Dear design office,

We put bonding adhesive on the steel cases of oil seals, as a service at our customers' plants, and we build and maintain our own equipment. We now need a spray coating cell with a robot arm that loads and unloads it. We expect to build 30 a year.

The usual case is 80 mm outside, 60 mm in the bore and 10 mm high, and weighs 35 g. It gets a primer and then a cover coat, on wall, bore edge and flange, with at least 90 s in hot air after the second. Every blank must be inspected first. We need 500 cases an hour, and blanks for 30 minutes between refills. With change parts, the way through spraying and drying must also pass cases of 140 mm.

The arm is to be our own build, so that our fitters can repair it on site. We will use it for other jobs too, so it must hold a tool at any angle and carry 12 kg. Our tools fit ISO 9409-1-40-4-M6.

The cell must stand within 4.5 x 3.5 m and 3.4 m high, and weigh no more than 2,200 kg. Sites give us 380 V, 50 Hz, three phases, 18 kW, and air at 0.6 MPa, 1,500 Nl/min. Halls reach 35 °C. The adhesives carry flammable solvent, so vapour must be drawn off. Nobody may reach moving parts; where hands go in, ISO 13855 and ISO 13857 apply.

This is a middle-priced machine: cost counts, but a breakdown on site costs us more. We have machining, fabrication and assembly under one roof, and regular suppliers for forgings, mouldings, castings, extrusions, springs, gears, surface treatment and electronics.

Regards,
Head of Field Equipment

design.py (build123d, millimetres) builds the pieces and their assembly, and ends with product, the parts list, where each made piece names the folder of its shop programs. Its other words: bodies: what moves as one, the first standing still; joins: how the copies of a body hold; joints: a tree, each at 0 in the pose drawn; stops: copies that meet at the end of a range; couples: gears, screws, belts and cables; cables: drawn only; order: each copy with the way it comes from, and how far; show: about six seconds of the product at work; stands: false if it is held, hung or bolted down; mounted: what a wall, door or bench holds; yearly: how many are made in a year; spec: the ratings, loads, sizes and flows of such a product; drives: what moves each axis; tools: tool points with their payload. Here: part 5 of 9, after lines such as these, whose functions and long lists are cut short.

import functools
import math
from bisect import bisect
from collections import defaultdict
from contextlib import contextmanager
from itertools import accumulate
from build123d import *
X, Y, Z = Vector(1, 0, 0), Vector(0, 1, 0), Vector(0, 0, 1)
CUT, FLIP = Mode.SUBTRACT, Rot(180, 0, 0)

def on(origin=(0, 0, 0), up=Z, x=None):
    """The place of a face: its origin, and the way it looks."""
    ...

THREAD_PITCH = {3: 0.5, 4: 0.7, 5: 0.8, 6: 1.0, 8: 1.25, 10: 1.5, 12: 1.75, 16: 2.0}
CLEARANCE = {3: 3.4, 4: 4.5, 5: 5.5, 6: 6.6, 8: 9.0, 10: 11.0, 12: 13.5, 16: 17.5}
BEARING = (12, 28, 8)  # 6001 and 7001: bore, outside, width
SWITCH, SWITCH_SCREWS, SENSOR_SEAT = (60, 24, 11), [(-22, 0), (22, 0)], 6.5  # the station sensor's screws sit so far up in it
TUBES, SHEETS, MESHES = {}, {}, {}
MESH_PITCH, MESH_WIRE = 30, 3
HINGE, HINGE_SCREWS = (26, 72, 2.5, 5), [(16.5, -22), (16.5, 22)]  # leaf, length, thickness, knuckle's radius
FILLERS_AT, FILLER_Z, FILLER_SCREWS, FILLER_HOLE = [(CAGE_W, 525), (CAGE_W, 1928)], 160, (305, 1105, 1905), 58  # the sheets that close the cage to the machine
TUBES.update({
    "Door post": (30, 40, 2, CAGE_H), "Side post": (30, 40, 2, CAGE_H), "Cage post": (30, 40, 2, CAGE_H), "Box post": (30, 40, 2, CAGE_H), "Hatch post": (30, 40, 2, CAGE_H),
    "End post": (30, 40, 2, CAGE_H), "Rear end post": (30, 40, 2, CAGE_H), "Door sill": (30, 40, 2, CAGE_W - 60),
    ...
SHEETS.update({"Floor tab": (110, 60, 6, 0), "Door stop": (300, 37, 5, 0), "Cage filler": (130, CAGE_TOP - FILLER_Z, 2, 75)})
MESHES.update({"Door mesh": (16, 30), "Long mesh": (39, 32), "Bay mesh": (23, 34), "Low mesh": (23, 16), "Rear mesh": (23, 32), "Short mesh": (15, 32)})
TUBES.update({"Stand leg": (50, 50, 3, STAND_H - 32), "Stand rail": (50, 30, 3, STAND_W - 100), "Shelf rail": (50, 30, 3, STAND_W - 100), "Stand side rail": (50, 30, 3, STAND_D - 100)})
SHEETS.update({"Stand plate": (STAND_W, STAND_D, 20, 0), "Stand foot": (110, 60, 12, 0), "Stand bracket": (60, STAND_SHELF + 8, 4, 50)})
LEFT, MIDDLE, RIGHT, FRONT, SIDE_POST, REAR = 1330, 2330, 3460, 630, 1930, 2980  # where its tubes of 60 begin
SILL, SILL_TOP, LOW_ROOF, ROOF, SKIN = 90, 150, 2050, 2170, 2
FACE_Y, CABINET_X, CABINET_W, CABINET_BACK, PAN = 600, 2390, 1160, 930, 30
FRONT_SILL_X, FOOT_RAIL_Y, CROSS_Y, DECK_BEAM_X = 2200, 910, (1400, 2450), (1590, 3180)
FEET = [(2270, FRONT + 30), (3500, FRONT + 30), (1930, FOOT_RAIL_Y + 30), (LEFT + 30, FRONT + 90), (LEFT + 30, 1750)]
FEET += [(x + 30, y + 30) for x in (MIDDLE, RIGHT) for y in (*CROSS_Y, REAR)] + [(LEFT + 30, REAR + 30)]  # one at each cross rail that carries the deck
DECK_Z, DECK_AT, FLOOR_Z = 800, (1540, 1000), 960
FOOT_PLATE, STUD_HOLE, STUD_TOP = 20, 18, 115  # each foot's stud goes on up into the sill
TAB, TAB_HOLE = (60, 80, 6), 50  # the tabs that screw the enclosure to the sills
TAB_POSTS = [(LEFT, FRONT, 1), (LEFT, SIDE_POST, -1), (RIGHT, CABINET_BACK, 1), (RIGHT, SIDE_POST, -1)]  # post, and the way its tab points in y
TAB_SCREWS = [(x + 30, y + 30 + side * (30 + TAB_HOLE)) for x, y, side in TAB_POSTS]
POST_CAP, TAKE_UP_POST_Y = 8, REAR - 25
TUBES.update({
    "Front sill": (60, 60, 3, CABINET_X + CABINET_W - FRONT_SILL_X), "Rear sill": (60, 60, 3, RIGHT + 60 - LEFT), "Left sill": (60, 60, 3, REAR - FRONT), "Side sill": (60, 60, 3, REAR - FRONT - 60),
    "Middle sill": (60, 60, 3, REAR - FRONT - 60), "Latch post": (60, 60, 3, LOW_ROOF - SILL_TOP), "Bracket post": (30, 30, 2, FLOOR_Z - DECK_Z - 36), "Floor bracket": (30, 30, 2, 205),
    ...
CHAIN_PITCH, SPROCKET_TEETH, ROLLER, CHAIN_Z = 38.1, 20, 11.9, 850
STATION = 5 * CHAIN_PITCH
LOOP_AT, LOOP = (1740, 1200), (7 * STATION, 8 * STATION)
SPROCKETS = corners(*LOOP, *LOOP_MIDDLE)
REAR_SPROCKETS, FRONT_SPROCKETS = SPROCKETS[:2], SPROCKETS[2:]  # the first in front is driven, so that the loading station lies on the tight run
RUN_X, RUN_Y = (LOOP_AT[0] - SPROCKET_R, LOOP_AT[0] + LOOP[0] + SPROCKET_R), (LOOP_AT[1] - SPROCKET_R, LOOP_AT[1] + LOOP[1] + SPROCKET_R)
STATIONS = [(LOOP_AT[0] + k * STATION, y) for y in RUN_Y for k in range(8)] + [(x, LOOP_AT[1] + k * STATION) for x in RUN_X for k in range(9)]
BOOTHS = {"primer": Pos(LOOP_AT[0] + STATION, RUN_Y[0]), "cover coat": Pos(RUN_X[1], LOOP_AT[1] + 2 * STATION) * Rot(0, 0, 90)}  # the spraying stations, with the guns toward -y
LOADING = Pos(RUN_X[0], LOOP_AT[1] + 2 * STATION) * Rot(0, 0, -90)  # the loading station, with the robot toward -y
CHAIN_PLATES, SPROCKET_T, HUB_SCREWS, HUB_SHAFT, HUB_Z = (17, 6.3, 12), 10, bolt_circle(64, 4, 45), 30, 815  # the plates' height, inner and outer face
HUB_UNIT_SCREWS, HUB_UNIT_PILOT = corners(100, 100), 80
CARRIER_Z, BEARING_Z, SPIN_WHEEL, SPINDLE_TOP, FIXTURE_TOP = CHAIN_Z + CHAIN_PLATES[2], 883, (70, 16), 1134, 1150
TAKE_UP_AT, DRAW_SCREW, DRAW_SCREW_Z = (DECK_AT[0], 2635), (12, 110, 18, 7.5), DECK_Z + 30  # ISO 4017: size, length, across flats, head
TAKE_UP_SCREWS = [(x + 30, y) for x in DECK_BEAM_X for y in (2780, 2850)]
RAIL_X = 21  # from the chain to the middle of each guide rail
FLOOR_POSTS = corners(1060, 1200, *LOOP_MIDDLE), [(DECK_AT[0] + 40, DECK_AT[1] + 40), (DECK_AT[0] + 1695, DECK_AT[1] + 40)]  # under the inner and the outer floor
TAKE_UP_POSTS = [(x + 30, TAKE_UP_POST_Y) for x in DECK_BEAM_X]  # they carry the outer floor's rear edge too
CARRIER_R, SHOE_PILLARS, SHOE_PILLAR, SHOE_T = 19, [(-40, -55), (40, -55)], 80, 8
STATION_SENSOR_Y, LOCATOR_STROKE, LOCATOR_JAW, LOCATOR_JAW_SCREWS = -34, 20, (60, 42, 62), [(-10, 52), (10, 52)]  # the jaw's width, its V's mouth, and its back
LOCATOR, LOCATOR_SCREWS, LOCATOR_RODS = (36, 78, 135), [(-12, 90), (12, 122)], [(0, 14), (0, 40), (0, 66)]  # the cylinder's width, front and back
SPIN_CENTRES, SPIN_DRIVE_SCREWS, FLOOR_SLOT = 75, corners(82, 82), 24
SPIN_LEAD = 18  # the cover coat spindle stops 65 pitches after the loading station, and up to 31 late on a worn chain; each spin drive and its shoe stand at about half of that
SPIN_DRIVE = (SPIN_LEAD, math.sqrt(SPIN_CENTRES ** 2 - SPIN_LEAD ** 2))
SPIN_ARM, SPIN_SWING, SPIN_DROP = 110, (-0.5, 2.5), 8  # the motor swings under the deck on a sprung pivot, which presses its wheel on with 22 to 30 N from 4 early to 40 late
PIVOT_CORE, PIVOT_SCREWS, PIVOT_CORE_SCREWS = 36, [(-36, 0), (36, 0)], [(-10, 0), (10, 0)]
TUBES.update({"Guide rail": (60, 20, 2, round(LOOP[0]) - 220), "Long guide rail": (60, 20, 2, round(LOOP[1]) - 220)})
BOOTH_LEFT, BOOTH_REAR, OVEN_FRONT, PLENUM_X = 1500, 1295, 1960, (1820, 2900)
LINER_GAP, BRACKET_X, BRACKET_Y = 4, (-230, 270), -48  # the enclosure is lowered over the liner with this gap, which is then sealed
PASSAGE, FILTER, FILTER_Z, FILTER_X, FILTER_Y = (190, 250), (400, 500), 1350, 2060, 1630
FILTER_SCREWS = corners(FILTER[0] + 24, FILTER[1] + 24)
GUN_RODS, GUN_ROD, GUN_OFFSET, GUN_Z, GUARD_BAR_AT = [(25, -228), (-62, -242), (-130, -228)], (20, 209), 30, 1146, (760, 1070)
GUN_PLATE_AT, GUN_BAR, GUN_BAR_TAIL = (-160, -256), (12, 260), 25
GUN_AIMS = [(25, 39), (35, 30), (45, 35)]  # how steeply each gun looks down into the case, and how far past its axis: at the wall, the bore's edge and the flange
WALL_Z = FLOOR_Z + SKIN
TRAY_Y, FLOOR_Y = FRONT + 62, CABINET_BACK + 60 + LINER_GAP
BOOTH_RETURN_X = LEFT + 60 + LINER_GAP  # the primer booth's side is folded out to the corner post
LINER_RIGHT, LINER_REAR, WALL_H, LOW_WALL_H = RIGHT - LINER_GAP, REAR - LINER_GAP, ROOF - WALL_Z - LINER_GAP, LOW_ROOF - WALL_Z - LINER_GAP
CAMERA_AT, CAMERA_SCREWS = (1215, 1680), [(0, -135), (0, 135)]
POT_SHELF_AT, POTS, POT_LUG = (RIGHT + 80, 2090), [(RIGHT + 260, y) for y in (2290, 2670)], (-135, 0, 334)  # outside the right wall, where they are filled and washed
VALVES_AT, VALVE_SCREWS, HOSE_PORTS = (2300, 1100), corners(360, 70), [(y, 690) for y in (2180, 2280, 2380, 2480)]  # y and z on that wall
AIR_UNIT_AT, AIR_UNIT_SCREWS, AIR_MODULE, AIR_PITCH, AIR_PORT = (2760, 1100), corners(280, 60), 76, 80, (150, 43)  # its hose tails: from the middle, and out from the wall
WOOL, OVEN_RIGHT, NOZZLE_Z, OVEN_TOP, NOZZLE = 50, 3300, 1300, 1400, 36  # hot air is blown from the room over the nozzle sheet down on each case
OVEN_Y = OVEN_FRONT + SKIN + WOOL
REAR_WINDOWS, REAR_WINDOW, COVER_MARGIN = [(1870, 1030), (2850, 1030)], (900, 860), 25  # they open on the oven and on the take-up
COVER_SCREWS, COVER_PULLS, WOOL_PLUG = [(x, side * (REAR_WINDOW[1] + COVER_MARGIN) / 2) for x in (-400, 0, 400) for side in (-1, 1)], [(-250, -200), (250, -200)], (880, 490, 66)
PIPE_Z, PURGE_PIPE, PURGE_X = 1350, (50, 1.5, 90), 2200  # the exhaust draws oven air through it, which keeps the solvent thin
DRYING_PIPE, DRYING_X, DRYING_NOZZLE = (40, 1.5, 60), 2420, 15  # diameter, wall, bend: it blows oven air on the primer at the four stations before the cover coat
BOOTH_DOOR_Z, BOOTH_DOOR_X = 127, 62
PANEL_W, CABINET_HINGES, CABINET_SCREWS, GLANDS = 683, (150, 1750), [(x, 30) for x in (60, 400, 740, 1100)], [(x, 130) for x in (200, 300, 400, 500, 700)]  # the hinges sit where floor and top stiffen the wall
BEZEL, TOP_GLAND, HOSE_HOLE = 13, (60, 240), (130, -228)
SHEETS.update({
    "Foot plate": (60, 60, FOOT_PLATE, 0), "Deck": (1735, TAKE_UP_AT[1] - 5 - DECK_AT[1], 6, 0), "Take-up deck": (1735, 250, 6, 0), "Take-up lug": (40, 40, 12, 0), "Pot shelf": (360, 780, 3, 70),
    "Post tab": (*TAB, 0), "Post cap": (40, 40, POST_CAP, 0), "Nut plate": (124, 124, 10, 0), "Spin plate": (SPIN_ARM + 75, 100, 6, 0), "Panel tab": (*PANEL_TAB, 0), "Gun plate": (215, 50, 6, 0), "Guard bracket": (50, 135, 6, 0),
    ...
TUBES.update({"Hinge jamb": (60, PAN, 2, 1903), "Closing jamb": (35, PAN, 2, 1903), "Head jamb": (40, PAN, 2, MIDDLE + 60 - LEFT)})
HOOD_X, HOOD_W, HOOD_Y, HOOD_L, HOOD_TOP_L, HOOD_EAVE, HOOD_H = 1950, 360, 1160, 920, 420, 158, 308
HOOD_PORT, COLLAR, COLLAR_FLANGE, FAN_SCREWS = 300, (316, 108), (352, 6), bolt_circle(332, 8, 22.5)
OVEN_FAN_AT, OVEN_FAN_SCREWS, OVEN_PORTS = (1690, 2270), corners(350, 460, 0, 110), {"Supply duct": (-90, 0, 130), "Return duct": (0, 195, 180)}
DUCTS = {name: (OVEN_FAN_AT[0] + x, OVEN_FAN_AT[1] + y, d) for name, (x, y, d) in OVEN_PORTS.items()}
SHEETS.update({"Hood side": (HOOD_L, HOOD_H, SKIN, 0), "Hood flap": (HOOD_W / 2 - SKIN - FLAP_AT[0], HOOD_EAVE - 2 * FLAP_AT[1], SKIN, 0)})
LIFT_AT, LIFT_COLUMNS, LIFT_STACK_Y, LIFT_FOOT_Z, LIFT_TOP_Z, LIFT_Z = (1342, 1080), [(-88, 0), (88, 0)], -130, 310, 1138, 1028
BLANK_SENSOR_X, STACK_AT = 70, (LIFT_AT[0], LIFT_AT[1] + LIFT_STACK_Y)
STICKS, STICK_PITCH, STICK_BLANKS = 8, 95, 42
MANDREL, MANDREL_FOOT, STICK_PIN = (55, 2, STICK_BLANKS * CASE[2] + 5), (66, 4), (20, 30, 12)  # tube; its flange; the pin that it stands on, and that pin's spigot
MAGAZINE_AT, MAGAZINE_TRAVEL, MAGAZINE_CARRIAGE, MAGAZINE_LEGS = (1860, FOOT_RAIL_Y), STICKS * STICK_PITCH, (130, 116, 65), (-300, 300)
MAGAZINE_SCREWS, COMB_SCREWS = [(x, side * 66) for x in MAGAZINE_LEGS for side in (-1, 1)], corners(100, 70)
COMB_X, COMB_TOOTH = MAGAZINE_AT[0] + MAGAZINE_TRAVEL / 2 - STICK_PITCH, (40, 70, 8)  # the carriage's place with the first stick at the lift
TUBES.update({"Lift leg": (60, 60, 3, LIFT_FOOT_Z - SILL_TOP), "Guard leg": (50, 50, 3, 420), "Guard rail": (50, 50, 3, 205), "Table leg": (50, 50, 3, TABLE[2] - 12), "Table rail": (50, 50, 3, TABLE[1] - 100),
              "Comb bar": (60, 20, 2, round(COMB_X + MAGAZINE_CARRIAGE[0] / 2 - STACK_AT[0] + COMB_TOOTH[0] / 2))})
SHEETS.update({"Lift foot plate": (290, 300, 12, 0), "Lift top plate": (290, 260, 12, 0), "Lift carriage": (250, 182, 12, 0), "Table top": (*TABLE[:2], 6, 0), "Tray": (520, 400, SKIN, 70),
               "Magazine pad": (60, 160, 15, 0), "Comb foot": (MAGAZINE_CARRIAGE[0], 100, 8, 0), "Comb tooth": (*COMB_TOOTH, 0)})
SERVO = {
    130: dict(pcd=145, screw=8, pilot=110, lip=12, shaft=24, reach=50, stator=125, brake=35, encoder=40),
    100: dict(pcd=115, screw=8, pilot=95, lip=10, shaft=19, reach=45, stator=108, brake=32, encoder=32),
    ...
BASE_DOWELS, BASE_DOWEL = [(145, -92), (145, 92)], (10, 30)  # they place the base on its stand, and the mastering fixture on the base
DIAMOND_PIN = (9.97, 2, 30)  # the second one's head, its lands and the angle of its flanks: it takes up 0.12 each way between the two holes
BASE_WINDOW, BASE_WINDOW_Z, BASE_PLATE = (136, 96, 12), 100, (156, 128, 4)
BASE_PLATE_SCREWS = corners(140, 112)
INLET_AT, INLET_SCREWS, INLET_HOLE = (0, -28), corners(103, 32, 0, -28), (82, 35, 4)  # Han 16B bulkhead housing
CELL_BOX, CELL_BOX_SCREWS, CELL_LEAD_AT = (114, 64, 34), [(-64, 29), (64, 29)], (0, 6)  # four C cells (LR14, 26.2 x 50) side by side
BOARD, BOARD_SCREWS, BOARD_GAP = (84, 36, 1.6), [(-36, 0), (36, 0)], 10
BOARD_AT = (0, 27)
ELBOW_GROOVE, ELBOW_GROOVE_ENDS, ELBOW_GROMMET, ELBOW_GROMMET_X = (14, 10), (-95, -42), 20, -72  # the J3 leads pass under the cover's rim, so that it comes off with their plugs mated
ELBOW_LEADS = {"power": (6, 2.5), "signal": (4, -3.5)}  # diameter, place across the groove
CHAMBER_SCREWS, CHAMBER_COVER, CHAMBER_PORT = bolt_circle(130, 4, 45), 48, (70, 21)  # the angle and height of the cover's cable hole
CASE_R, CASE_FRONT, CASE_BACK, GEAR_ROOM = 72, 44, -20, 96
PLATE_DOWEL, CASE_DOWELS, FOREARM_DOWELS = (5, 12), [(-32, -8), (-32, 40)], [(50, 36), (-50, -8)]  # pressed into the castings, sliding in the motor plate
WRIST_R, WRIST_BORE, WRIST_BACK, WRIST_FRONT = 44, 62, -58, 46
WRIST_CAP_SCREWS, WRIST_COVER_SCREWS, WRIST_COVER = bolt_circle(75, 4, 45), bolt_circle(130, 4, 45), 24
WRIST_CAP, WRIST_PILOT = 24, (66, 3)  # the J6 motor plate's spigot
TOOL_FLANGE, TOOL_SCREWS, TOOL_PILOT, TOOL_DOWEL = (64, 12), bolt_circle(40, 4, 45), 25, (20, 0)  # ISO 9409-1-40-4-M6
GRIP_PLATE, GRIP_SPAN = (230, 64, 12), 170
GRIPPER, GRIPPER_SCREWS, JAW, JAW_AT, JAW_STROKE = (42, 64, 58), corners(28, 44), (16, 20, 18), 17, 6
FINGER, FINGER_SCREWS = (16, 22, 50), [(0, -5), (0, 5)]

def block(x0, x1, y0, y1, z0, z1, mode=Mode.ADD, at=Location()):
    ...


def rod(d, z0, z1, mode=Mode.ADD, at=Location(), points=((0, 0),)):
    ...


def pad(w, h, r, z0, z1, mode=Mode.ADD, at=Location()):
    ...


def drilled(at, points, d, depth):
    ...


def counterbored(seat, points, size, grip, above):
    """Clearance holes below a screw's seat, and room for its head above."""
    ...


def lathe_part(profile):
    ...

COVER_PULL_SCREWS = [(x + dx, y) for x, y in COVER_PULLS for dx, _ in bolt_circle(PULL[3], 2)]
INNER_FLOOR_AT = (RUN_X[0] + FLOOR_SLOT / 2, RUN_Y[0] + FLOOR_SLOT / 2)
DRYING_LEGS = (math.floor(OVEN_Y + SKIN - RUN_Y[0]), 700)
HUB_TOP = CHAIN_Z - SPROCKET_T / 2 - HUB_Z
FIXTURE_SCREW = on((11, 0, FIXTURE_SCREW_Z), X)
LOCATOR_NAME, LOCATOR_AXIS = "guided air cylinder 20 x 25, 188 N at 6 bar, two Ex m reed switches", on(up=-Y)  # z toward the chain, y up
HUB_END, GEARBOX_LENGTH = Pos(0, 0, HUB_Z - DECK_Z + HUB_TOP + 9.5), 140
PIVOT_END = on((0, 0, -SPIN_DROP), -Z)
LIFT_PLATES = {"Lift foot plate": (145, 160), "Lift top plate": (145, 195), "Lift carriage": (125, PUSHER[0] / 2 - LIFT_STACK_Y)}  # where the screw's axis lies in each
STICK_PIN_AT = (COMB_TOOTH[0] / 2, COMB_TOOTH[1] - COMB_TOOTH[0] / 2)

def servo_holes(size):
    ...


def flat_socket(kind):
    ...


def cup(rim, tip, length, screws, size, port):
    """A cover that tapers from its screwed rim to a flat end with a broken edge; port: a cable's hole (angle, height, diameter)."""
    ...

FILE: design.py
def make_elbow_grommet():
    """Slit to take the leads; the cover's rim squeezes it in its pocket."""
    width, depth = ELBOW_GROOVE
    with BuildPart() as grommet:
        rod(ELBOW_GROMMET, -depth, 1)
        block(-13, 13, -width / 2, width / 2, -depth, 0)  # keys it in the groove
        for d, y in ELBOW_LEADS.values():
            rod(d + 0.1, -ELBOW_GROMMET, ELBOW_GROMMET, CUT, on((0, y, -depth / 2), X))
    return grommet.part


def make_cable_chamber_cover():
    return cup(2 * CASE_R, 108, CHAMBER_COVER, CHAMBER_SCREWS, 5, (*CHAMBER_PORT, 22))


def make_wrist_case_cover():
    return cup(2 * CASE_R, 114, WRIST_COVER, WRIST_COVER_SCREWS, 5, (20, 13, 14))


def make_wrist_cap():
    return cup(2 * WRIST_R, 62, WRIST_CAP, WRIST_CAP_SCREWS, 4, (-90, 13, 14))


def make_conduit_clip():
    with BuildPart() as clip:
        rod(20, 0, 4)  # it bears inside its spot face only
        block(-10, 10, 0, 26, 1, 4)
        rod(37, -10, 10, at=on((0, 26, 18.5), X))
        rod(31, -10, 10, CUT, on((0, 26, 18.5), X))
        rod(CLEARANCE[6], 0, 4, CUT)
    return clip.part


# The base's connector panel


def make_connector_plate():
    width, height, thick = BASE_PLATE
    with BuildPart() as plate:
        pad(width, height, 8, 0, thick)
        pad(*INLET_HOLE, 0, thick, CUT, Pos(*INLET_AT))
        rod(CLEARANCE[5], 0, thick, CUT, points=BASE_PLATE_SCREWS)
        rod(7, 0, thick, CUT, points=[CELL_LEAD_AT])
        rod(4, 0, thick, CUT, points=INLET_SCREWS + CELL_BOX_SCREWS)
        rod(3, 0, thick, CUT, points=[(x + BOARD_AT[0], y + BOARD_AT[1]) for x, y in BOARD_SCREWS])
    return plate.part


def make_base_inlet():
    with BuildPart() as inlet:
        pad(113, 43, 4, 0, 5)
        pad(93, 43, 6, 5, 62)
        pad(76, 30, 4, -18, 0)
        rod(34, 62, 78)
        block(-30, 30, -23, 23, 22, 28)
        rod(CLEARANCE[4], 0, 5, CUT, points=[(x - INLET_AT[0], y - INLET_AT[1]) for x, y in INLET_SCREWS])
    return inlet.part


def make_backup_cell_box():
    with BuildPart() as box:
        pad(140, 16, 4, 0, 3, at=Pos(0, CELL_BOX_SCREWS[0][1]))
        pad(*CELL_BOX[:2], 5, 0, CELL_BOX[2], at=Pos(0, CELL_BOX_SCREWS[0][1]))
        rod(CLEARANCE[4], 0, 3, CUT, points=CELL_BOX_SCREWS)
    return box.part


def make_board_pillar():
    with BuildPart() as pillar:
        with BuildSketch():
            RegularPolygon(2.75, 6, major_radius=False)
        extrude(amount=BOARD_GAP)
        rod(3, -3, 0)
        rod(3, BOARD_GAP - 7, BOARD_GAP, CUT)
    return pillar.part


def make_backup_board():
    with BuildPart() as board:
        block(-BOARD[0] / 2, BOARD[0] / 2, -BOARD[1] / 2, BOARD[1] / 2, 0, BOARD[2])
        rod(3.2, 0, BOARD[2], CUT, points=BOARD_SCREWS)
    return board.part


# Double gripper

GRIPPER_PLACES = [Pos(side * GRIP_SPAN / 2, 0) for side in (1, -1)]
GRIP_PLATE_SCREWS = [(x + side * GRIP_SPAN / 2, y) for side in (1, -1) for x, y in GRIPPER_SCREWS]


def make_gripper_plate():
    length, width, thick = GRIP_PLATE
    with BuildPart() as plate:
        pad(length, width, 8, 0, thick)
        counterbored(Pos(0, 0, thick - 6.5), TOOL_SCREWS, 6, thick, 7)
        drilled(Pos(0, 0, thick), GRIP_PLATE_SCREWS, CLEARANCE[5], thick)
        drilled(Pos(0, 0, thick), [TOOL_DOWEL], 6.1, thick)
        drilled(Pos(0, 0, thick), [(0, 0)], TOOL_PILOT, thick)
    return plate.part


CENTRING_RING_PROFILE = [(9, -6), (12.02, -6), (12.52, -5.5), (12.52, -0.2), (12.47, 0), (12.47, 7.5), (11.97, 8), (9, 8)]  # pressed into the flange, free in the plate


def make_centring_ring():
    return lathe_part(CENTRING_RING_PROFILE)


def dowel(d, length, lead):
    return lathe_part([(0, 0), (d / 2 - 0.4 * lead, 0), (d / 2, lead), (d / 2, length - lead), (d / 2 - 0.4 * lead, length), (0, length)])


def make_tool_dowel():
    return dowel(6, 16, 0.6)


def make_plate_dowel():
    return dowel(*PLATE_DOWEL, 0.5)


def make_base_dowel():
    return dowel(*BASE_DOWEL, 1)


def make_base_diamond_pin():
    """Its lands look along x, square to the line from the round dowel."""
    (d, length), (head, land, flank) = BASE_DOWEL, DIAMOND_PIN
    slope = math.tan(math.radians(flank))
    tip = math.sqrt(head ** 2 - land ** 2) / 2 + land / 2 / slope
    with BuildPart() as pin:
        add(dowel(d, length, 1))
        with BuildSketch(mode=Mode.PRIVATE) as diamond:
            Polygon((tip, 0), (0, tip * slope), (-tip, 0), (0, -tip * slope), align=None)
            Circle(head / 2, mode=Mode.INTERSECT)
        with BuildSketch(Plane.XY.offset(length / 2)):
            Circle(d)
            add(diamond.sketch, mode=CUT)
        extrude(amount=length / 2, mode=CUT)
    return pin.part


def make_gripper_body():
    width, length, height = GRIPPER
    with BuildPart() as gripper:
        pad(width, length, 4, 0, height)
        block(-JAW[0] / 2 - 0.05, JAW[0] / 2 + 0.05, -length, length, height - 10.05, height, CUT)
        block(-JAW[0] / 2 - 3.05, JAW[0] / 2 + 3.05, -length, length, height - 10.05, height - 4.95, CUT)
        rod(32, 16, height - 18, CUT)  # cylinder
        rod(9, width / 2, width / 2 + 12, at=on((0, 0, 20), X), points=[(-12, 0), (12, 0)])  # push-in fittings
        rod(5, 0, 12, CUT, points=GRIPPER_SCREWS)
    return gripper.part


def make_gripper_jaw():
    width, length, height = JAW
    with BuildPart() as jaw:
        block(-width / 2, width / 2, -length / 2, length / 2, -10, height - 10)
        block(-width / 2 - 3, width / 2 + 3, -length / 2, length / 2, -10, -5)
        drilled(Pos(0, 0, height - 10), FINGER_SCREWS, 4, 10)
    return jaw.part


def make_finger():
    width, length, height = FINGER
    with BuildPart() as finger:
        pad(width, length, 4, 0, height)
        counterbored(Pos(0, 0, 12), FINGER_SCREWS, 4, 12, height)
    return finger.part


# ---- Building the cell: where each copy lies, what it moves with, what holds it and when it goes in ----

places, bodies = defaultdict(list), defaultdict(list, frame=[])
joins, joints, couples, drives, cables, order, stops, SCREWS = [], [], [], [], [], [], [], {}
benches = [order]


def point(place, p=(0, 0, 0)):
    return [round(v, 4) for v in (place * Pos(*p)).position]


def way(place, v=Z):
    return [round(c, 7) for c in (place * Pos(*v)).position - place.position]


def fit(piece, place, body="frame"):
    """A new copy of a piece; gives its name."""
    places[piece].append(place)
    bodies[body].append(f"{piece}-{len(places[piece])}")
    return bodies[body][-1]


def put(names, source=Z, travel=150, **more):
    """The next step of assembly."""
    benches[-1].append({"put": [names] if isinstance(names, str) else list(names), "from": list(source), "travel": travel, **more})
    return names


@contextmanager
def aside(name, source=Z, travel=300):
    """What is put inside this block is built on a bench, and goes in as one."""
    benches.append([])
    yield
    steps = benches.pop()
    benches[-1].append({"group": name, "steps": steps})
    put("@" + name, source, travel)


def by_path(*moves):
    """The last step leaves its place by several straight moves."""
    benches[-1][-1] = {"put": benches[-1][-1]["put"], "path": [[round(c, 3) for c in move] for move in moves]}

def join(how, a, *others):
    joins.extend([a, b, how] for b in others)


def screws(size, length, seat, points, body="frame", standard="ISO4762", sideways=None, lift=2):
    """sideways: where there is no straight way in, the side that they come from: a direction, or "rim"."""
    name = f"{'Cap' if standard == 'ISO4762' else 'Button'} screw M{size}x{length}"
    SCREWS[name] = (standard, size, length)
    names = [fit(name, seat * Pos(x, y), body) for x, y in points]
    if not sideways:
        return put(names, way(seat), length + 60)
    for screw, spot in zip(names, points):
        put(screw)
        by_path(Vector(way(seat)) * (length + lift), Vector(way(seat, Vector(*spot).normalized()) if isinstance(sideways, str) else sideways) * 260)


def hinge(name, base, moves, place, limits=None, **more):
    joints.append({"name": name, "type": "hinge", "on": base, "moves": moves, "at": point(place), "axis": way(place), **({"range": limits} if limits else {}), **more})


def slide(name, base, moves, place, limits, **more):
    joints.append({"name": name, "type": "slide", "on": base, "moves": moves, "at": point(place), "axis": way(place), "range": limits, **more})


def cable(d, finish, *runs):
    """runs: (body, place, corners...), in the order that the cable passes them. Each corner is rounded."""
    spots = [(body, Vector(point(place, p))) for body, place, *points in runs for p in points]
    legs = [b - a for (_, a), (_, b) in zip(spots, spots[1:])]
    through = [(*spots[0], legs[0])]
    for k, (body, corner) in enumerate(spots[1:-1]):
        before, after = legs[k], legs[k + 1]
        cut = min(before.length * (0.49 if k else 0.95), after.length * (0.49 if k < len(legs) - 2 else 0.95), 7 * d)
        through += [(body, corner - before.normalized() * cut, before), (body, corner + after.normalized() * cut, after)]
    through.append((*spots[-1], legs[-1]))
    cables.append({"d": d, "finish": finish, "through": [[body, [round(c, 2) for c in p], [round(c, 4) for c in leg.normalized()]] for body, p, leg in through]})


def ball_bearing(place, inner_body, outer_body, source, travel=150, kind="Bearing"):
    return put([fit(f"{kind} inner ring", place, inner_body), fit(f"{kind} outer ring", place, outer_body)], source, travel)


def servo(size, place, base, rotor_body, turn=0, travel=150, kind=None, sockets=()):
    """A motor whose shaft points along the z of place."""
    kind = kind or f"Servo {size}"
    names = [fit(f"{kind} {part}", place, base) for part in ("stator", "brake", "encoder")] + [fit(f"{kind} plug", place * flat_socket(s), base) for s in sockets]
    names += [fit(f"{kind} rotor", place * Rot(0, 0, turn), rotor_body)]
    hinge(rotor_body, base, rotor_body, place)
    put(names, way(place, -Z), travel)
    return names[0], names[-1]


def servo_screws(size, place, base, length):
    screws(SERVO[size]["screw"], length, place * on((0, 0, -SERVO[size]["lip"]), -Z), servo_holes(size), base)


def end_screw(face, washer, thick, body, standard="ISO4762"):
    """Holds a keyed piece against its shaft's shoulder."""
    put(fit(washer, face, body), way(face), 60)
    screws(5, 10, face * Pos(0, 0, thick), [(0, 0)], body, standard)


def extent(piece):
    if piece in TUBES:
        width, depth, wall, length = TUBES[piece]
        return (-width / 2, -depth / 2, 0), (width / 2, depth / 2, length)
    if piece in MESHES:
        return (0, 0, 0), (*(n * MESH_PITCH + MESH_WIRE for n in MESHES[piece]), MESH_WIRE)
    width, height, t, depth = SHEETS[piece]
    return (0, 0, 0), (width, height, max(t, depth))


def weldment(body="frame", frame=Location()):
    """Gives a function that lays a tube, sheet or mesh with its lowest corner at a point, and welds it (MIG) to what it touches."""
    boxes = {}

    def weld(piece, corner, up=Z, x=None, source=Z, to=None, travel=200):
        turn = on(up=up, x=x)
        ends = list(zip(*(point(turn, p) for p in extent(piece))))
        name = fit(piece, frame * Pos(*(c - min(e) for c, e in zip(corner, ends))) * turn, body)
        box = [(c, c + max(e) - min(e)) for c, e in zip(corner, ends)]
        shared = {other: sorted(min(a[1], b[1]) - max(a[0], b[0]) for a, b in zip(box, there)) for other, there in boxes.items()}
        join("weld", name, *(to if to is not None else [other for other, s in shared.items() if abs(s[0]) < 0.01 and s[1] > 1.5 and s[2] > 15]))
        boxes[name] = box
        return put(name, way(frame, source), travel)

    return weld


def rivet_nuts(host, place, points, body="frame", piece="Rivet nut"):
    join("crimp", host, *put([fit(piece, place * Pos(x, y), body) for x, y in points], way(place), 30))


def earth_stud(host, place, body="frame"):
    """Gives the end of its lead."""
    join("weld", host, put(fit("Earth stud", place, body), way(place), 20))
    return body, place, (0, 0, 45), (0, 0, 16)


def grommets(host, place, points):
    join("snap", host, *put([fit("Grommet", place * Pos(x, y)) for x, y in points], way(place), 30))


def butt_hinge(kind, place, post, panel_copy, door):
    """The pin lies along the y of place; the door is on its +x side."""
    leaves = [(host, body, [(side * x, y) for x, y in HINGE_SCREWS]) for side, host, body in ((-1, post, "frame"), (1, panel_copy, door))]
    for host, body, points in leaves:
        rivet_nuts(host, place, points, body)
    put([fit(f"{kind} leaf", place), fit(f"{kind} flap", place, door)], way(place), 40)
    for host, body, points in leaves:
        screws(5, 10, place * Pos(0, 0, HINGE[2]), points, body, "ISO7380")


def copies(piece, shape):
    return [place * shape for place in places[piece]]


def made(folder, material, finish, **more):
    return {"folder": folder, "material": material, "finish": finish, **more}


def bought(name, finish, grams, **more):
    return {"bought": name, "finish": finish, "grams": grams, **more}


def female(size, points, depth, at=Location()):
    """The tapped holes in a face of a bought unit."""
    return [{"male": False, "d": size, "pitch": THREAD_PITCH[size], "from": point(at, (x, y, 0)), "to": point(at, (x, y, -depth))} for x, y in points]


# The base frame and deck are one weldment, which is coated before anything is fitted to it
weld = weldment()
for x, y in FEET:
    with aside(f"foot at {x}, {y}"):
        put(fit("Levelling foot", Pos(x, y)))
        weld("Foot plate", (x - 30, y - 30, SILL - FOOT_PLATE))
front_sill = weld("Front sill", (FRONT_SILL_X, FRONT, SILL), X, Z)
weld("Rear sill", (LEFT, REAR, SILL), X, Z)
left_sill = weld("Left sill", (LEFT, FRONT, SILL), Y, Z)
weld("Middle sill", (MIDDLE, FRONT + 60, SILL), Y, Z)
weld("Foot rail", (LEFT + 60, FOOT_RAIL_Y, SILL), X, Z)
right_sill = weld("Side sill", (RIGHT, FRONT + 60, SILL), Y, Z)
cabinet_rail = weld("Long frame rail", (MIDDLE + 60, CABINET_BACK - 60, SILL), X)
frame_earth = earth_stud(cabinet_rail, on((2990, CABINET_BACK - 60, SILL + 30), -Y))
for y in CROSS_Y:
    weld("Frame rail", (LEFT + 60, y, SILL), X)
    weld("Long frame rail", (MIDDLE + 60, y, SILL), X)
deck_beams = []
for x in DECK_BEAM_X:
    for y in CROSS_Y:
        weld("Deck leg", (x, y, SILL_TOP))
    deck_beams.append(weld("Deck beam", (x, DECK_AT[1] + 10, DECK_Z - 60), Y, Z))
for x, y in POTS:
    weld("Outrigger", (RIGHT + 60, y - 30, SILL), X)
pot_shelf = weld("Pot shelf", (*POT_SHELF_AT, SILL_TOP))
shelf_earth = earth_stud(pot_shelf, Pos(POT_SHELF_AT[0] + 50, POT_SHELF_AT[1] + SHEETS["Pot shelf"][1] / 2, SILL_TOP + SHEETS["Pot shelf"][2]))
weld("Deck", (*DECK_AT, DECK_Z))
guide_rails = []


def short_rails(y):
    for side in (-1, 1):
        x, middle = LOOP_AT[0] + 110, y + side * RAIL_X
        guide_rails.append((y, weld("Guide rail", (x, middle - 10, DECK_Z + 6), X, Z), "Wear tape", Pos(x, middle, DECK_Z + 66)))


short_rails(RUN_Y[0])
for x in RUN_X:
    for side in (-1, 1):
        middle, y = x + side * RAIL_X, LOOP_AT[1] + 110
        guide_rails.append((x, weld("Long guide rail", (middle - 10, y, DECK_Z + 6), Y, Z), "Long wear tape", Pos(middle, y, DECK_Z + 66) * Rot(0, 0, 90)))
for piece, foot, spots in (("Floor post", DECK_Z + 6, FLOOR_POSTS[0] + FLOOR_POSTS[1]), ("Take-up post", DECK_Z, TAKE_UP_POSTS)):
    for x, y in spots:
        weld(piece, (x - 20, y - 20, foot))
        weld("Post cap", (x - 20, y - 20, FLOOR_Z - POST_CAP))


def lowest(place, *spots):
    return [min(c) for c in zip(*(point(place, p) for p in spots))]


for booth in BOOTHS.values():
    for x in BRACKET_X:
        weld("Bracket post", lowest(booth, (x - 15, BRACKET_Y, DECK_Z + 6), (x + 15, BRACKET_Y - 30, FLOOR_Z)))
        weld("Floor bracket", lowest(booth, (x - 15, BRACKET_Y, FLOOR_Z - 30), (x + 15, BRACKET_Y - TUBES["Floor bracket"][3], FLOOR_Z)), way(booth, Y))
for y in (LIFT_AT[1] - 95, LIFT_AT[1] + 80):
    weld("Lift leg", (LEFT, y, SILL_TOP))
weld("Lift foot plate", (*(a - b for a, b in zip(LIFT_AT, LIFT_PLATES["Lift foot plate"])), LIFT_FOOT_Z))
for x in MAGAZINE_LEGS:
    weld("Lift leg", (MAGAZINE_AT[0] + x - 30, FOOT_RAIL_Y, SILL_TOP))
    weld("Magazine pad", (MAGAZINE_AT[0] + x - 30, MAGAZINE_AT[1] - SHEETS["Magazine pad"][1] / 2, LIFT_FOOT_Z))
CABINET = Pos(CABINET_X, FRONT, SILL_TOP)
for host, place, spots in ((front_sill, CABINET, CABINET_SCREWS), (left_sill, Pos(0, 0, SILL_TOP), TAB_SCREWS[:2]), (right_sill, Pos(0, 0, SILL_TOP), TAB_SCREWS[2:])):
    rivet_nuts(host, place, spots, piece="Large rivet nut")

# The take-up: two screws draw the rear deck back until the chain is tight, and four clamp it
for beam, spots in zip(deck_beams, (TAKE_UP_SCREWS[:2], TAKE_UP_SCREWS[2:])):
    rivet_nuts(beam, Pos(0, 0, DECK_Z), spots, piece="Large rivet nut")
with aside("take-up deck"):
    weld = weldment()
    weld("Take-up deck", (*TAKE_UP_AT, DECK_Z))
    short_rails(RUN_Y[1])
    for x, y in TAKE_UP_POSTS:
        weld("Take-up lug", (x - 20, TAKE_UP_AT[1] + SHEETS["Take-up deck"][1] - SHEETS["Take-up lug"][2], DECK_Z + 6), -Y, X)
put([fit("Draw screw", on((x, y + 20, DRAW_SCREW_Z), Y)) for x, y in TAKE_UP_POSTS], Y, 130)
put([fit("Slot washer", Pos(x, y, DECK_Z + 6)) for x, y in TAKE_UP_SCREWS], Z, 30)
put([fit("Deck screw", Pos(x, y, DECK_Z + 7.6)) for x, y in TAKE_UP_SCREWS], Z, 60)
tapes = defaultdict(list)
for run, rail, piece, place in guide_rails:
    tapes[run].append(put(fit(piece, place), Z, 30))
    join("glue", rail, tapes[run][-1])

# Conveyor: the chain is closed round its sprockets, and the carriers are pressed on its extended pins and ride on the guide rails
sprockets = []
for k, (x, y) in enumerate(FRONT_SPROCKETS + REAR_SPROCKETS):
    body, deck = f"sprocket {k + 1}" if k else "conveyor", Pos(x, y, DECK_Z)
    put(fit("Nut plate", deck * Pos(-62, -62, 6)))
    unit = [fit("Idler case" if k else "Gearbox case", deck), fit("Idler shaft" if k else "Gearbox output", deck, body)]
    put(unit + ([] if k else [sun := fit("Gearbox input", deck * Pos(0, 0, -GEARBOX_LENGTH), "conveyor motor")]), -Z, 200)
    screws(8, 30, deck * on((0, 0, -14), -Z), HUB_UNIT_SCREWS)
    hinge(body, "frame", body, deck)
    with aside(f"hub {k + 1}", Z, 100):
        put(fit("Sprocket hub", Pos(x, y, HUB_Z), body))
        sprockets.append(put(fit("Sprocket", Pos(x, y, CHAIN_Z - SPROCKET_T / 2), body)))
        screws(8, 20, Pos(x, y, CHAIN_Z + SPROCKET_T / 2), HUB_SCREWS, body)
    put(fit("Hub washer", Pos(x, y, HUB_Z + HUB_TOP + 10), body), Z, 60)
    screws(8, 20, Pos(x, y, HUB_Z + HUB_TOP + 14), [(0, 0)], body)
    if k:
        couples.append({"follows": body, "drive": "conveyor", "between": [sprockets[k], sprockets[0]], "belt": "Chain-1"})
    else:
        motor = servo(80, deck * Pos(0, 0, -GEARBOX_LENGTH), "frame", "conveyor motor", kind="Conveyor servo")
        join("press", motor[1], sun)
        servo_screws(80, deck * Pos(0, 0, -GEARBOX_LENGTH), "frame", 16)
        couples.append({"follows": "conveyor motor", "drive": "conveyor", "ratio": 50, "between": [sun, unit[1]], "unit": True})
        drives.append({"joint": "conveyor", "by": list(motor), "rated": 145, "peak": 200, "speed": 180, "brake": True})  # 3.18 N m x 50 x 0.92
chain = fit("Chain", Pos(0, 0, CHAIN_Z))
order.append({"put": [chain], "in_place": "threaded"})

# All 34 carriers travel with the chain, a station for each quarter turn of the sprockets, and every spindle turns in its bearings.
station_at = lambda place: min(STATIONS, key=lambda s: math.dist(s, tuple(place.position)[:2]))
sprayed = {station_at(place): f"{name} spindle" for name, place in BOOTHS.items()}
spinning = {station: sprayed.get(station, f"spindle {k + 1}") for k, station in enumerate(STATIONS)}
carriers, spin_wheels = {}, {}
for (x, y), body in spinning.items():
    with aside(f"carrier at {x:.0f}, {y:.0f}", Z, 60):
        spindle = put(fit("Spindle", Pos(x, y, BEARING_Z), body))
        rings = [ball_bearing(Pos(x, y, BEARING_Z + k * BEARING[2]), body, "frame", Z, 260) for k in range(2)]
        spin_wheels[body] = put(fit("Spin wheel", Pos(x, y, BEARING_Z + 2 * BEARING[2]), body), Z, 260)
        carrier = carriers[x, y] = put(fit("Carrier", Pos(x, y, CARRIER_Z)), -Z, 60)
    join("press", carrier, chain)
    join("glue", carrier, *(outer for inner, outer in rings))
    join("press", spindle, spin_wheels[body], *(inner for inner, outer in rings))
    if min(math.dist((x, y), centre) for centre in SPROCKETS) > STATION:
        join("rests", carrier, *tapes[x if x in RUN_X else y])
    hinge(body, "frame", body, Pos(x, y, BEARING_Z))
for name, booth in BOOTHS.items():
    seat, body, swing = booth * Pos(*SPIN_DRIVE, DECK_Z - SPIN_DROP), f"{name} spin", f"{name} swing"
    pivot, shoe, middle = seat * Pos(SPIN_ARM, 0, SPIN_DROP + 6), booth * Pos(SPIN_LEAD, 0, DECK_Z + 6), SHEETS["Spin plate"][1] / 2
    put([fit("Spin pivot", pivot), fit("Spin pivot core", pivot, swing)], Z, 60)
    screws(6, 12, pivot * Pos(0, 0, 6), PIVOT_SCREWS)
    with aside(f"{name} spin drive", -Z, 200):
        put(fit("Spin plate", seat * Pos(-middle, -middle), swing))
        unit = put([fit("Spin motor", seat, swing), fit("Friction wheel", seat, body)], -Z, 200)
        screws(5, 14, seat * on((0, 0, -8), -Z), SPIN_DRIVE_SCREWS, swing)
    screws(6, 16, pivot * PIVOT_END * Pos(0, 0, 6), PIVOT_CORE_SCREWS, swing)
    put([fit("Shoe pillar", shoe * Pos(x, y)) for x, y in SHOE_PILLARS], Z, 30)
    put(fit("Backing shoe", shoe * Pos(0, 0, SHOE_PILLAR)), way(booth, -Y), 60)
    screws(6, 20, shoe * Pos(0, 0, SHOE_PILLAR + SHOE_T), SHOE_PILLARS)
    hinge(swing, "frame", swing, pivot * FLIP, list(SPIN_SWING))
    hinge(body, swing, body, seat)
    couples.append({"follows": f"{name} spindle", "drive": body, "between": [spin_wheels[f"{name} spindle"], unit[1]], "friction": True})
    drives.append({"joint": body, "by": unit, "rated": 0.4, "peak": 0.8, "speed": 2700})

# The loading station: the sensor homes the conveyor and checks each index, and the locator then holds the carrier while the robot changes its case
LOCATOR_FOOT, SHOE_SEAT = LOADING * Pos(0, 0, DECK_Z + 6), LOADING * Pos(0, 0, DECK_Z + 6 + SHOE_PILLAR)
STATION_SENSOR, JAW_SEAT = SHOE_SEAT * Pos(0, STATION_SENSOR_Y) * FLIP, SHOE_SEAT * Pos(0, LOCATOR_STROKE)
put([fit("Shoe pillar", LOCATOR_FOOT * Pos(x, y)) for x, y in SHOE_PILLARS], Z, 30)
with aside("station shoe"):
    put(fit("Station shoe", SHOE_SEAT))
    put(fit("Station sensor", STATION_SENSOR), -Z, 40)
    screws(4, 14, STATION_SENSOR * Pos(0, 0, SENSOR_SEAT), SWITCH_SCREWS)
by_path(Z, Vector(way(LOADING, -Y)) * 120)
screws(6, 20, SHOE_SEAT * Pos(0, 0, SHOE_T), SHOE_PILLARS)
locator = put([fit("Locator cylinder", LOCATOR_FOOT), fit("Locator slide", LOCATOR_FOOT, "locator")])
screws(5, 16, LOADING * on((0, 0, DECK_Z), -Z), [(x, -y) for x, y in LOCATOR_SCREWS])
locator_jaw = put(fit("Locator jaw", JAW_SEAT, "locator"), way(LOADING, Y), 60)
screws(5, 16, JAW_SEAT * Pos(0, 0, SHOE_T), LOCATOR_JAW_SCREWS, "locator")
slide("locator", "frame", "locator", JAW_SEAT * LOCATOR_AXIS, [0, LOCATOR_STROKE])
stops.append({"joint": "locator", "at": LOCATOR_STROKE, "between": [locator_jaw, carriers[station_at(LOADING)]]})
drives.append({"joint": "locator", "by": locator, "rated": 188, "peak": 188, "speed": 300})  # a bore of 20 at 6 bar

# The magazine, under the primer booth's floor: a slide brings one stick of blanks after the other over the lift's fork, which waits under the comb.
# Run back by a pitch, all eight stand behind the primer door, where they are lifted off their pins and swapped for full ones from the cart; the cart is left out
MAGAZINE = Pos(*MAGAZINE_AT, LIFT_FOOT_Z + SHEETS["Magazine pad"][2])
COMB = MAGAZINE * Pos(COMB_X - MAGAZINE_AT[0], 0, MAGAZINE_CARRIAGE[2])
COMB_Z = COMB.position.Z + SHEETS["Comb foot"][2]
STICK_SEATS = [Pos(STACK_AT[0] + k * STICK_PITCH, STACK_AT[1], COMB_Z + TUBES["Comb bar"][0] + COMB_TOOTH[2]) for k in range(STICKS)]
magazine = put([fit("Magazine slide", MAGAZINE), fit("Magazine carriage", COMB * Pos(0, 0, -MAGAZINE_CARRIAGE[2]), "magazine")], Z, 100)
screws(6, 20, MAGAZINE * Pos(0, 0, 8), MAGAZINE_SCREWS)
with aside("comb", Z, 60):
    weld = weldment("magazine")
    weld("Comb foot", point(COMB, (-SHEETS["Comb foot"][0] / 2, -SHEETS["Comb foot"][1] / 2, 0)))
    weld("Comb bar", (STACK_AT[0] - STICK_PIN_AT[0], STACK_AT[1] - STICK_PIN_AT[1], COMB_Z), X, Z)
    teeth = [weld("Comb tooth", point(seat, (-STICK_PIN_AT[0], -STICK_PIN_AT[1], -COMB_TOOTH[2]))) for seat in STICK_SEATS]
    for tooth, seat in zip(teeth, STICK_SEATS):
        join("weld", tooth, put(fit("Stick pin", seat, "magazine"), Z, 30))
screws(6, 20, COMB * Pos(0, 0, SHEETS["Comb foot"][2]), COMB_SCREWS, "magazine")
for k, (tooth, seat) in enumerate(zip(teeth, STICK_SEATS)):
    with aside(f"stick {k + 1}"):
        foot = put(fit("Mandrel foot", seat, "magazine"))
        join("glue", foot, put(fit("Stack mandrel", seat * Pos(0, 0, MANDREL_FOOT[1]), "magazine"), Z, 40))
        if k:
            join("rests", put(fit("Blank stack", seat * Pos(0, 0, MANDREL_FOOT[1]), "magazine"), Z, 450), foot)
    by_path((STICK_PIN[1] + 2) * Z, -400 * Y)
    join("rests", foot, tooth)
slide("magazine", "frame", "magazine", COMB * on(up=-X), [-STICK_PITCH, MAGAZINE_TRAVEL - STICK_PITCH])
drives.append({"joint": "magazine", "by": magazine, "rated": 360, "peak": 1080, "speed": 250})  # 0.64 N m on a lead of 10, x 0.9

# The stainless liner of booths and oven is welded on the bench, lowered over the spindles and screwed to the floor posts
with aside("liner", Z, 400):
    weld = weldment()
    outer_floor = weld("Outer floor", (BOOTH_LEFT, FLOOR_Y, FLOOR_Z))
    drip_tray = weld("Drip tray", (BOOTH_LEFT, TRAY_Y, FLOOR_Z), source=-Y, travel=400)
    booth_wall = weld("Booth wall", (BOOTH_LEFT, BOOTH_REAR, WALL_Z), -Y, X)
    oven_wall = weld("Oven wall", (BOOTH_LEFT, OVEN_FRONT, WALL_Z), -Y, X)
    inner_floor = weld("Inner floor", (*INNER_FLOOR_AT, FLOOR_Z), source=-Z, to=[booth_wall, oven_wall])
    weld("Tunnel wall", (MIDDLE + 30, FLOOR_Y, WALL_Z), X, Y, to=[inner_floor, booth_wall], travel=300)
    booth_side = weld("Booth side", (BOOTH_RETURN_X, TRAY_Y + 2 * SKIN, WALL_Z), -X, -Y, to=[drip_tray, outer_floor, booth_wall])
    weld("Booth lip", (LINER_RIGHT - SKIN, BOOTH_REAR + SKIN, WALL_Z), X, Y, X, [outer_floor, booth_wall, oven_wall])
    oven_front = weld("Oven front", (BOOTH_LEFT, OVEN_Y, WALL_Z), -Y, X, Y, [outer_floor, inner_floor])
    oven_sides = [weld("Oven side", (x, OVEN_Y + SKIN, WALL_Z), X, Y, to=[outer_floor, oven_front]) for x in (BOOTH_LEFT, OVEN_RIGHT - SKIN)]
    oven_back = weld("Oven back", (BOOTH_LEFT, LINER_REAR - SKIN, WALL_Z), -Y, X, Y, [outer_floor, *oven_sides])
    plenum = [weld(piece, (x, BOOTH_REAR + SKIN, WALL_Z), X, Y, to=[inner_floor, booth_wall, oven_wall], travel=1250) for piece, x in zip(("Plenum side", "Filter wall"), PLENUM_X)]
    gun_rods = {}
    for (booth_name, booth), floor in zip(BOOTHS.items(), (drip_tray, outer_floor)):
        (x, y), (length, width, thick, _) = GUN_PLATE_AT, SHEETS["Gun plate"]
        gun_plate = weld("Gun plate", lowest(booth, (x, y, WALL_Z), (x + length, y + width, WALL_Z)), Z, way(booth, X), to=[floor])
        gun_rods[booth_name] = put([fit("Gun rod", booth * Pos(x, y, WALL_Z + thick)) for x, y in GUN_RODS])
        join("weld", gun_plate, *gun_rods[booth_name])
    guard_bracket = weld("Guard bracket", (MIDDLE - 40, GUARD_BAR_AT[0] - 25, WALL_Z), X, Y, to=[drip_tray])
    join("weld", put(fit("Guard bar", on((BOOTH_LEFT + SKIN, *GUARD_BAR_AT), X)), -Y, 200), booth_side, guard_bracket)
    liner_earth = earth_stud(drip_tray, on((2290, 800, FLOOR_Z), -Z))
    join("glue", oven_front, put(fit("Front wool", on((BOOTH_LEFT, OVEN_Y, WALL_Z), -Y)), Z, 1250))
    join("weld", put(fit("Purge pipe", on((PURGE_X, OVEN_Y + SKIN, PIPE_Z), -Y)), -Y, 120), oven_front, oven_wall)
    drying_pipe = put(fit("Drying pipe", Pos(DRYING_X, RUN_Y[0], PIPE_Z)), -Y, 1000)
    join("weld", drying_pipe, oven_front, booth_wall, put(fit("Pipe cap", on((DRYING_X + DRYING_LEGS[1], RUN_Y[0], PIPE_Z), X)), X, 40))
    join("glue", inner_floor, put(fit("Floor wool", Pos(0, 0, FLOOR_Z)), -Z, 60))
screws(8, 12, Pos(0, 0, WALL_Z), FLOOR_POSTS[0] + FLOOR_POSTS[1] + TAKE_UP_POSTS, standard="ISO7380")
for (x, y), body in spinning.items():
    top = Pos(x, y, FIXTURE_TOP)
    with aside(f"fixture at {x:.0f}, {y:.0f}", Z, 60):
        fixture = put(fit("Fixture", top, body))
        put(fit("Set screw", top * FIXTURE_SCREW * Pos(0, 0, -0.02), body), X, 30)
    if (x, y) in sprayed or x == RUN_X[0]:
        join("rests", put(fit("Seal case", top * Pos(0, 0, -9), body), Z, 40), fixture)
oven_walls = [oven_front, *oven_sides, oven_back]
weld("Nozzle sheet", (BOOTH_LEFT + SKIN, OVEN_Y + SKIN, NOZZLE_Z), to=oven_walls)
oven_lid = weld("Oven lid", (BOOTH_LEFT, OVEN_Y, OVEN_TOP), to=oven_walls)
for wall, x, out in zip(oven_sides, (BOOTH_LEFT - WOOL, OVEN_RIGHT), (-X, X)):
    join("glue", wall, put(fit("Side wool", on((x, OVEN_Y - WOOL, WALL_Z), X)), out, 60))
join("glue", oven_lid, put(fit("Lid wool", Pos(BOOTH_LEFT, OVEN_Y, OVEN_TOP + SKIN)), Y, 1100), *(put(fit(name, Pos(x, y, OVEN_TOP + SKIN)), Z, 200) for name, (x, y, d) in DUCTS.items()))
for wall, place in ((booth_wall, on((FILTER_X, BOOTH_REAR, FILTER_Z), -Y)), (plenum[1], on((PLENUM_X[1] + SKIN, FILTER_Y, FILTER_Z), X))):
    rivet_nuts(wall, place, FILTER_SCREWS)
    put(fit("Filter", place), way(place), 60)
    screws(5, 10, place * Pos(0, 0, 3), FILTER_SCREWS, standard="ISO7380")
for (booth_name, booth), floor in zip(BOOTHS.items(), (drip_tray, outer_floor)):
    grommets(floor, booth * Pos(0, 0, FLOOR_Z), [HOSE_HOLE])
    for gun_rod, (x, y), (tilt, past) in zip(gun_rods[booth_name], GUN_RODS, GUN_AIMS):
        clamp = booth * Pos(x, y, GUN_Z) * Rot(0, 0, math.degrees(math.atan2(-y, -x) + math.asin(GUN_OFFSET / math.hypot(x, y))) - 90)
        bar, reach = clamp * Pos(GUN_OFFSET, 0) * Rot(-tilt, 0, 0), math.sqrt(x * x + y * y - GUN_OFFSET ** 2) + past
        swivel = put([fit("Rod clamp", clamp), fit("Bar clamp", bar)], Z, 100)
        join("clamp", swivel[0], gun_rod)
        gun_bar = put(fit("Gun bar", bar * Pos(0, 0, -GUN_BAR_TAIL)), way(bar), 60)
        join("clamp", swivel[1], gun_bar)
        join("clamp", put(fit("Spray gun", bar * Pos(0, 0, reach * math.sin(math.radians(tilt)))), way(bar), 150), gun_bar)
CAMERA_FACE = on((BOOTH_LEFT, *CAMERA_AT), -X, -Y)
rivet_nuts(booth_side, CAMERA_FACE, CAMERA_SCREWS)
put(fit("Inspection camera", CAMERA_FACE), -X, 300)
screws(5, 10, CAMERA_FACE * Pos(0, 0, 4), CAMERA_SCREWS, standard="ISO7380")

# The enclosure is welded and coated on its own, lowered over the liner and screwed to the sills
DOORWAYS = {"primer door": Pos(LEFT, FACE_Y), "cover coat door": Pos(RIGHT + 60 + PAN, CABINET_BACK) * Rot(0, 0, 90)}
HOOD_TOP = Pos(HOOD_X + HOOD_W / 2, HOOD_Y, ROOF + SKIN + HOOD_H)

with aside("enclosure", Z, 2100):
    weld = weldment()
    weld("Roof cross beam", (LEFT, FRONT, LOW_ROOF), X, Z)
    for x in (LEFT, MIDDLE):
        weld("Roof beam", (x, FRONT + 60, LOW_ROOF), Y, Z)
    weld("Roof cross beam", (LEFT, REAR, LOW_ROOF), X, Z)
    fan_bearers = [weld("Fan bearer", (LEFT + 60, OVEN_FAN_AT[1] + y - 30, ROOF - 60), X, Z) for x, y in OVEN_FAN_SCREWS[::2]]
    posts = {spot: weld("Frame post", (*spot, SILL_TOP), source=-Z) for spot in ((LEFT, FRONT), (LEFT, SIDE_POST), (LEFT, REAR), (MIDDLE, CABINET_BACK), (MIDDLE, REAR))}
    latch_posts = [weld("Latch post", (MIDDLE, FRONT, SILL_TOP), source=-Z)]
    eaves = [weld("Long frame rail", (MIDDLE + 60, y, LOW_ROOF - 60), X) for y in (CABINET_BACK, REAR)]
    posts.update({(RIGHT, y): weld("Frame post", (RIGHT, y, SILL_TOP), source=X) for y in (CABINET_BACK, REAR)})
    eaves += [weld(piece, (RIGHT, y + 60, LOW_ROOF - 60), Y) for piece, y in (("Frame rail", CABINET_BACK), ("Eave rail", SIDE_POST))]
    latch_posts.append(weld("Latch post", (RIGHT, SIDE_POST, SILL_TOP), Z, Y, X))
    for x, y, side in TAB_POSTS:
        weld("Post tab", (x, y + 60 if side > 0 else y - TAB[1], SILL_TOP), Z, side * X, -Z)
    weld("Guard rail", (LEFT + 5, FRONT + 60, SILL_TOP + 420), Y, source=-X)
    weld("Guard leg", (LEFT + 5, FRONT + 215, SILL_TOP), source=-X)
    weld("Side panel", (LEFT - SKIN, SIDE_POST + 60, SILL_TOP), X, Y, -X)
    valve_panel = weld("Valve panel", (RIGHT + 60, SIDE_POST + 60, SILL_TOP), X, Y, X)
    rear_panel = weld("Rear panel", (LEFT, REAR + 60, SILL_TOP), -Y, X, Y)
    weld("Side fascia", (LEFT - SKIN, FRONT, ROOF - SHEETS["Side fascia"][1]), X, Y, -X)
    weld("Fascia", (LEFT, FACE_Y, ROOF - SHEETS["Fascia"][1]), Y, -X, -Y)
    weld("Head jamb", (LEFT, FACE_Y, ROOF - SHEETS["Fascia"][1] - TUBES["Head jamb"][0]), X, Z, -Y)
    roof = weld("Roof", (LEFT, FRONT, ROOF))
    weld("Low roof", (MIDDLE + 60, CABINET_BACK, LOW_ROOF), to=eaves)
    hinge_jambs, post_earths = [], []
    for side, post in zip(DOORWAYS.values(), (posts[LEFT, FRONT], posts[RIGHT, CABINET_BACK])):
        for piece, x in (("Closing jamb", MIDDLE + 25 - LEFT), ("Hinge jamb", 0)):
            jamb = weld(piece, lowest(side, (x, 0, BOOTH_DOOR_Z), (x + TUBES[piece][0], PAN, BOOTH_DOOR_Z)), Z, way(side, X), way(side, -Y))
        hinge_jambs.append(jamb)
        post_earths.append(earth_stud(post, side * on((60, 65, 400), X)))
    hood = put(fit("Hood", HOOD_TOP * on(up=-Z, x=Y)))
    join("weld", hood, roof, *(weld("Hood side", (x, HOOD_Y - HOOD_L / 2, ROOF + SKIN), X, Y, to=[roof], travel=400) for x in (HOOD_X, HOOD_X + HOOD_W - SKIN)))
    join("weld", put(fit("Collar", HOOD_TOP)), hood, put(fit("Collar flange", HOOD_TOP * Pos(0, 0, COLLAR[1]))))
    for (x, y), out in zip(FILLERS_AT, (-Y, Y)):
        weld("Cage filler", (x, y, FILLER_Z), out, X, -Y, [hinge_jambs[0] if out == -Y else posts[LEFT, SIDE_POST]])
for spots, side in ((TAB_SCREWS[:2], -X), (TAB_SCREWS[2:], X)):
    screws(8, 20, Pos(0, 0, SILL_TOP + TAB[2]), spots, standard="ISO7380", sideways=side)

# Two covers at the back, each with a plug of wool that shuts the oven
for x, z in REAR_WINDOWS:
    face = on((x, REAR + 60 + SKIN, z), Y, -X)
    outside = face * Pos(0, 0, SKIN)
    rivet_nuts(rear_panel, face, COVER_SCREWS)
    with aside(f"rear cover at {x}", Y):
        rear_cover = put(fit("Rear cover", face * Pos(-SHEETS["Rear cover"][0] / 2, -SHEETS["Rear cover"][1] / 2)))
        rivet_nuts(rear_cover, outside, COVER_PULL_SCREWS)
        put([fit("Door pull", outside * Pos(*spot)) for spot in COVER_PULLS], Y, 60)
        screws(5, 14, outside * Pos(0, 0, 6), COVER_PULL_SCREWS)
        join("glue", rear_cover, put(fit("Wool plug", face * Pos(0, WALL_Z + WOOL_PLUG[1] / 2 - z, -WOOL_PLUG[2])), -Y, 60))
    screws(5, 10, outside, COVER_SCREWS, standard="ISO7380")

# Pots and valves stand outside the right wall, in the open
for pot in POTS:
    join("rests", put(fit("Pressure pot", Pos(*pot, SILL_TOP + SHEETS["Pot shelf"][2])), Z, 100), pot_shelf)
VALVES = on((RIGHT + 60 + SKIN, *VALVES_AT), X)
rivet_nuts(valve_panel, VALVES, VALVE_SCREWS)
put(fit("Valve island", VALVES), X, 60)
screws(5, 10, VALVES * Pos(0, 0, 3), VALVE_SCREWS, standard="ISO7380")
grommets(valve_panel, on((RIGHT + 60, 0, 0), X), HOSE_PORTS)
AIR_UNIT = on((RIGHT + 60 + SKIN, *AIR_UNIT_AT), X)
rivet_nuts(valve_panel, AIR_UNIT, AIR_UNIT_SCREWS)
put(fit("Air unit", AIR_UNIT), X, 120)
screws(5, 10, AIR_UNIT * Pos(0, 0, 3), AIR_UNIT_SCREWS, standard="ISO7380")

# Booth doors: each shuts on its latch post, where a guard lock holds its tongue until arm, lift, magazine and chain stand
door_earths = []
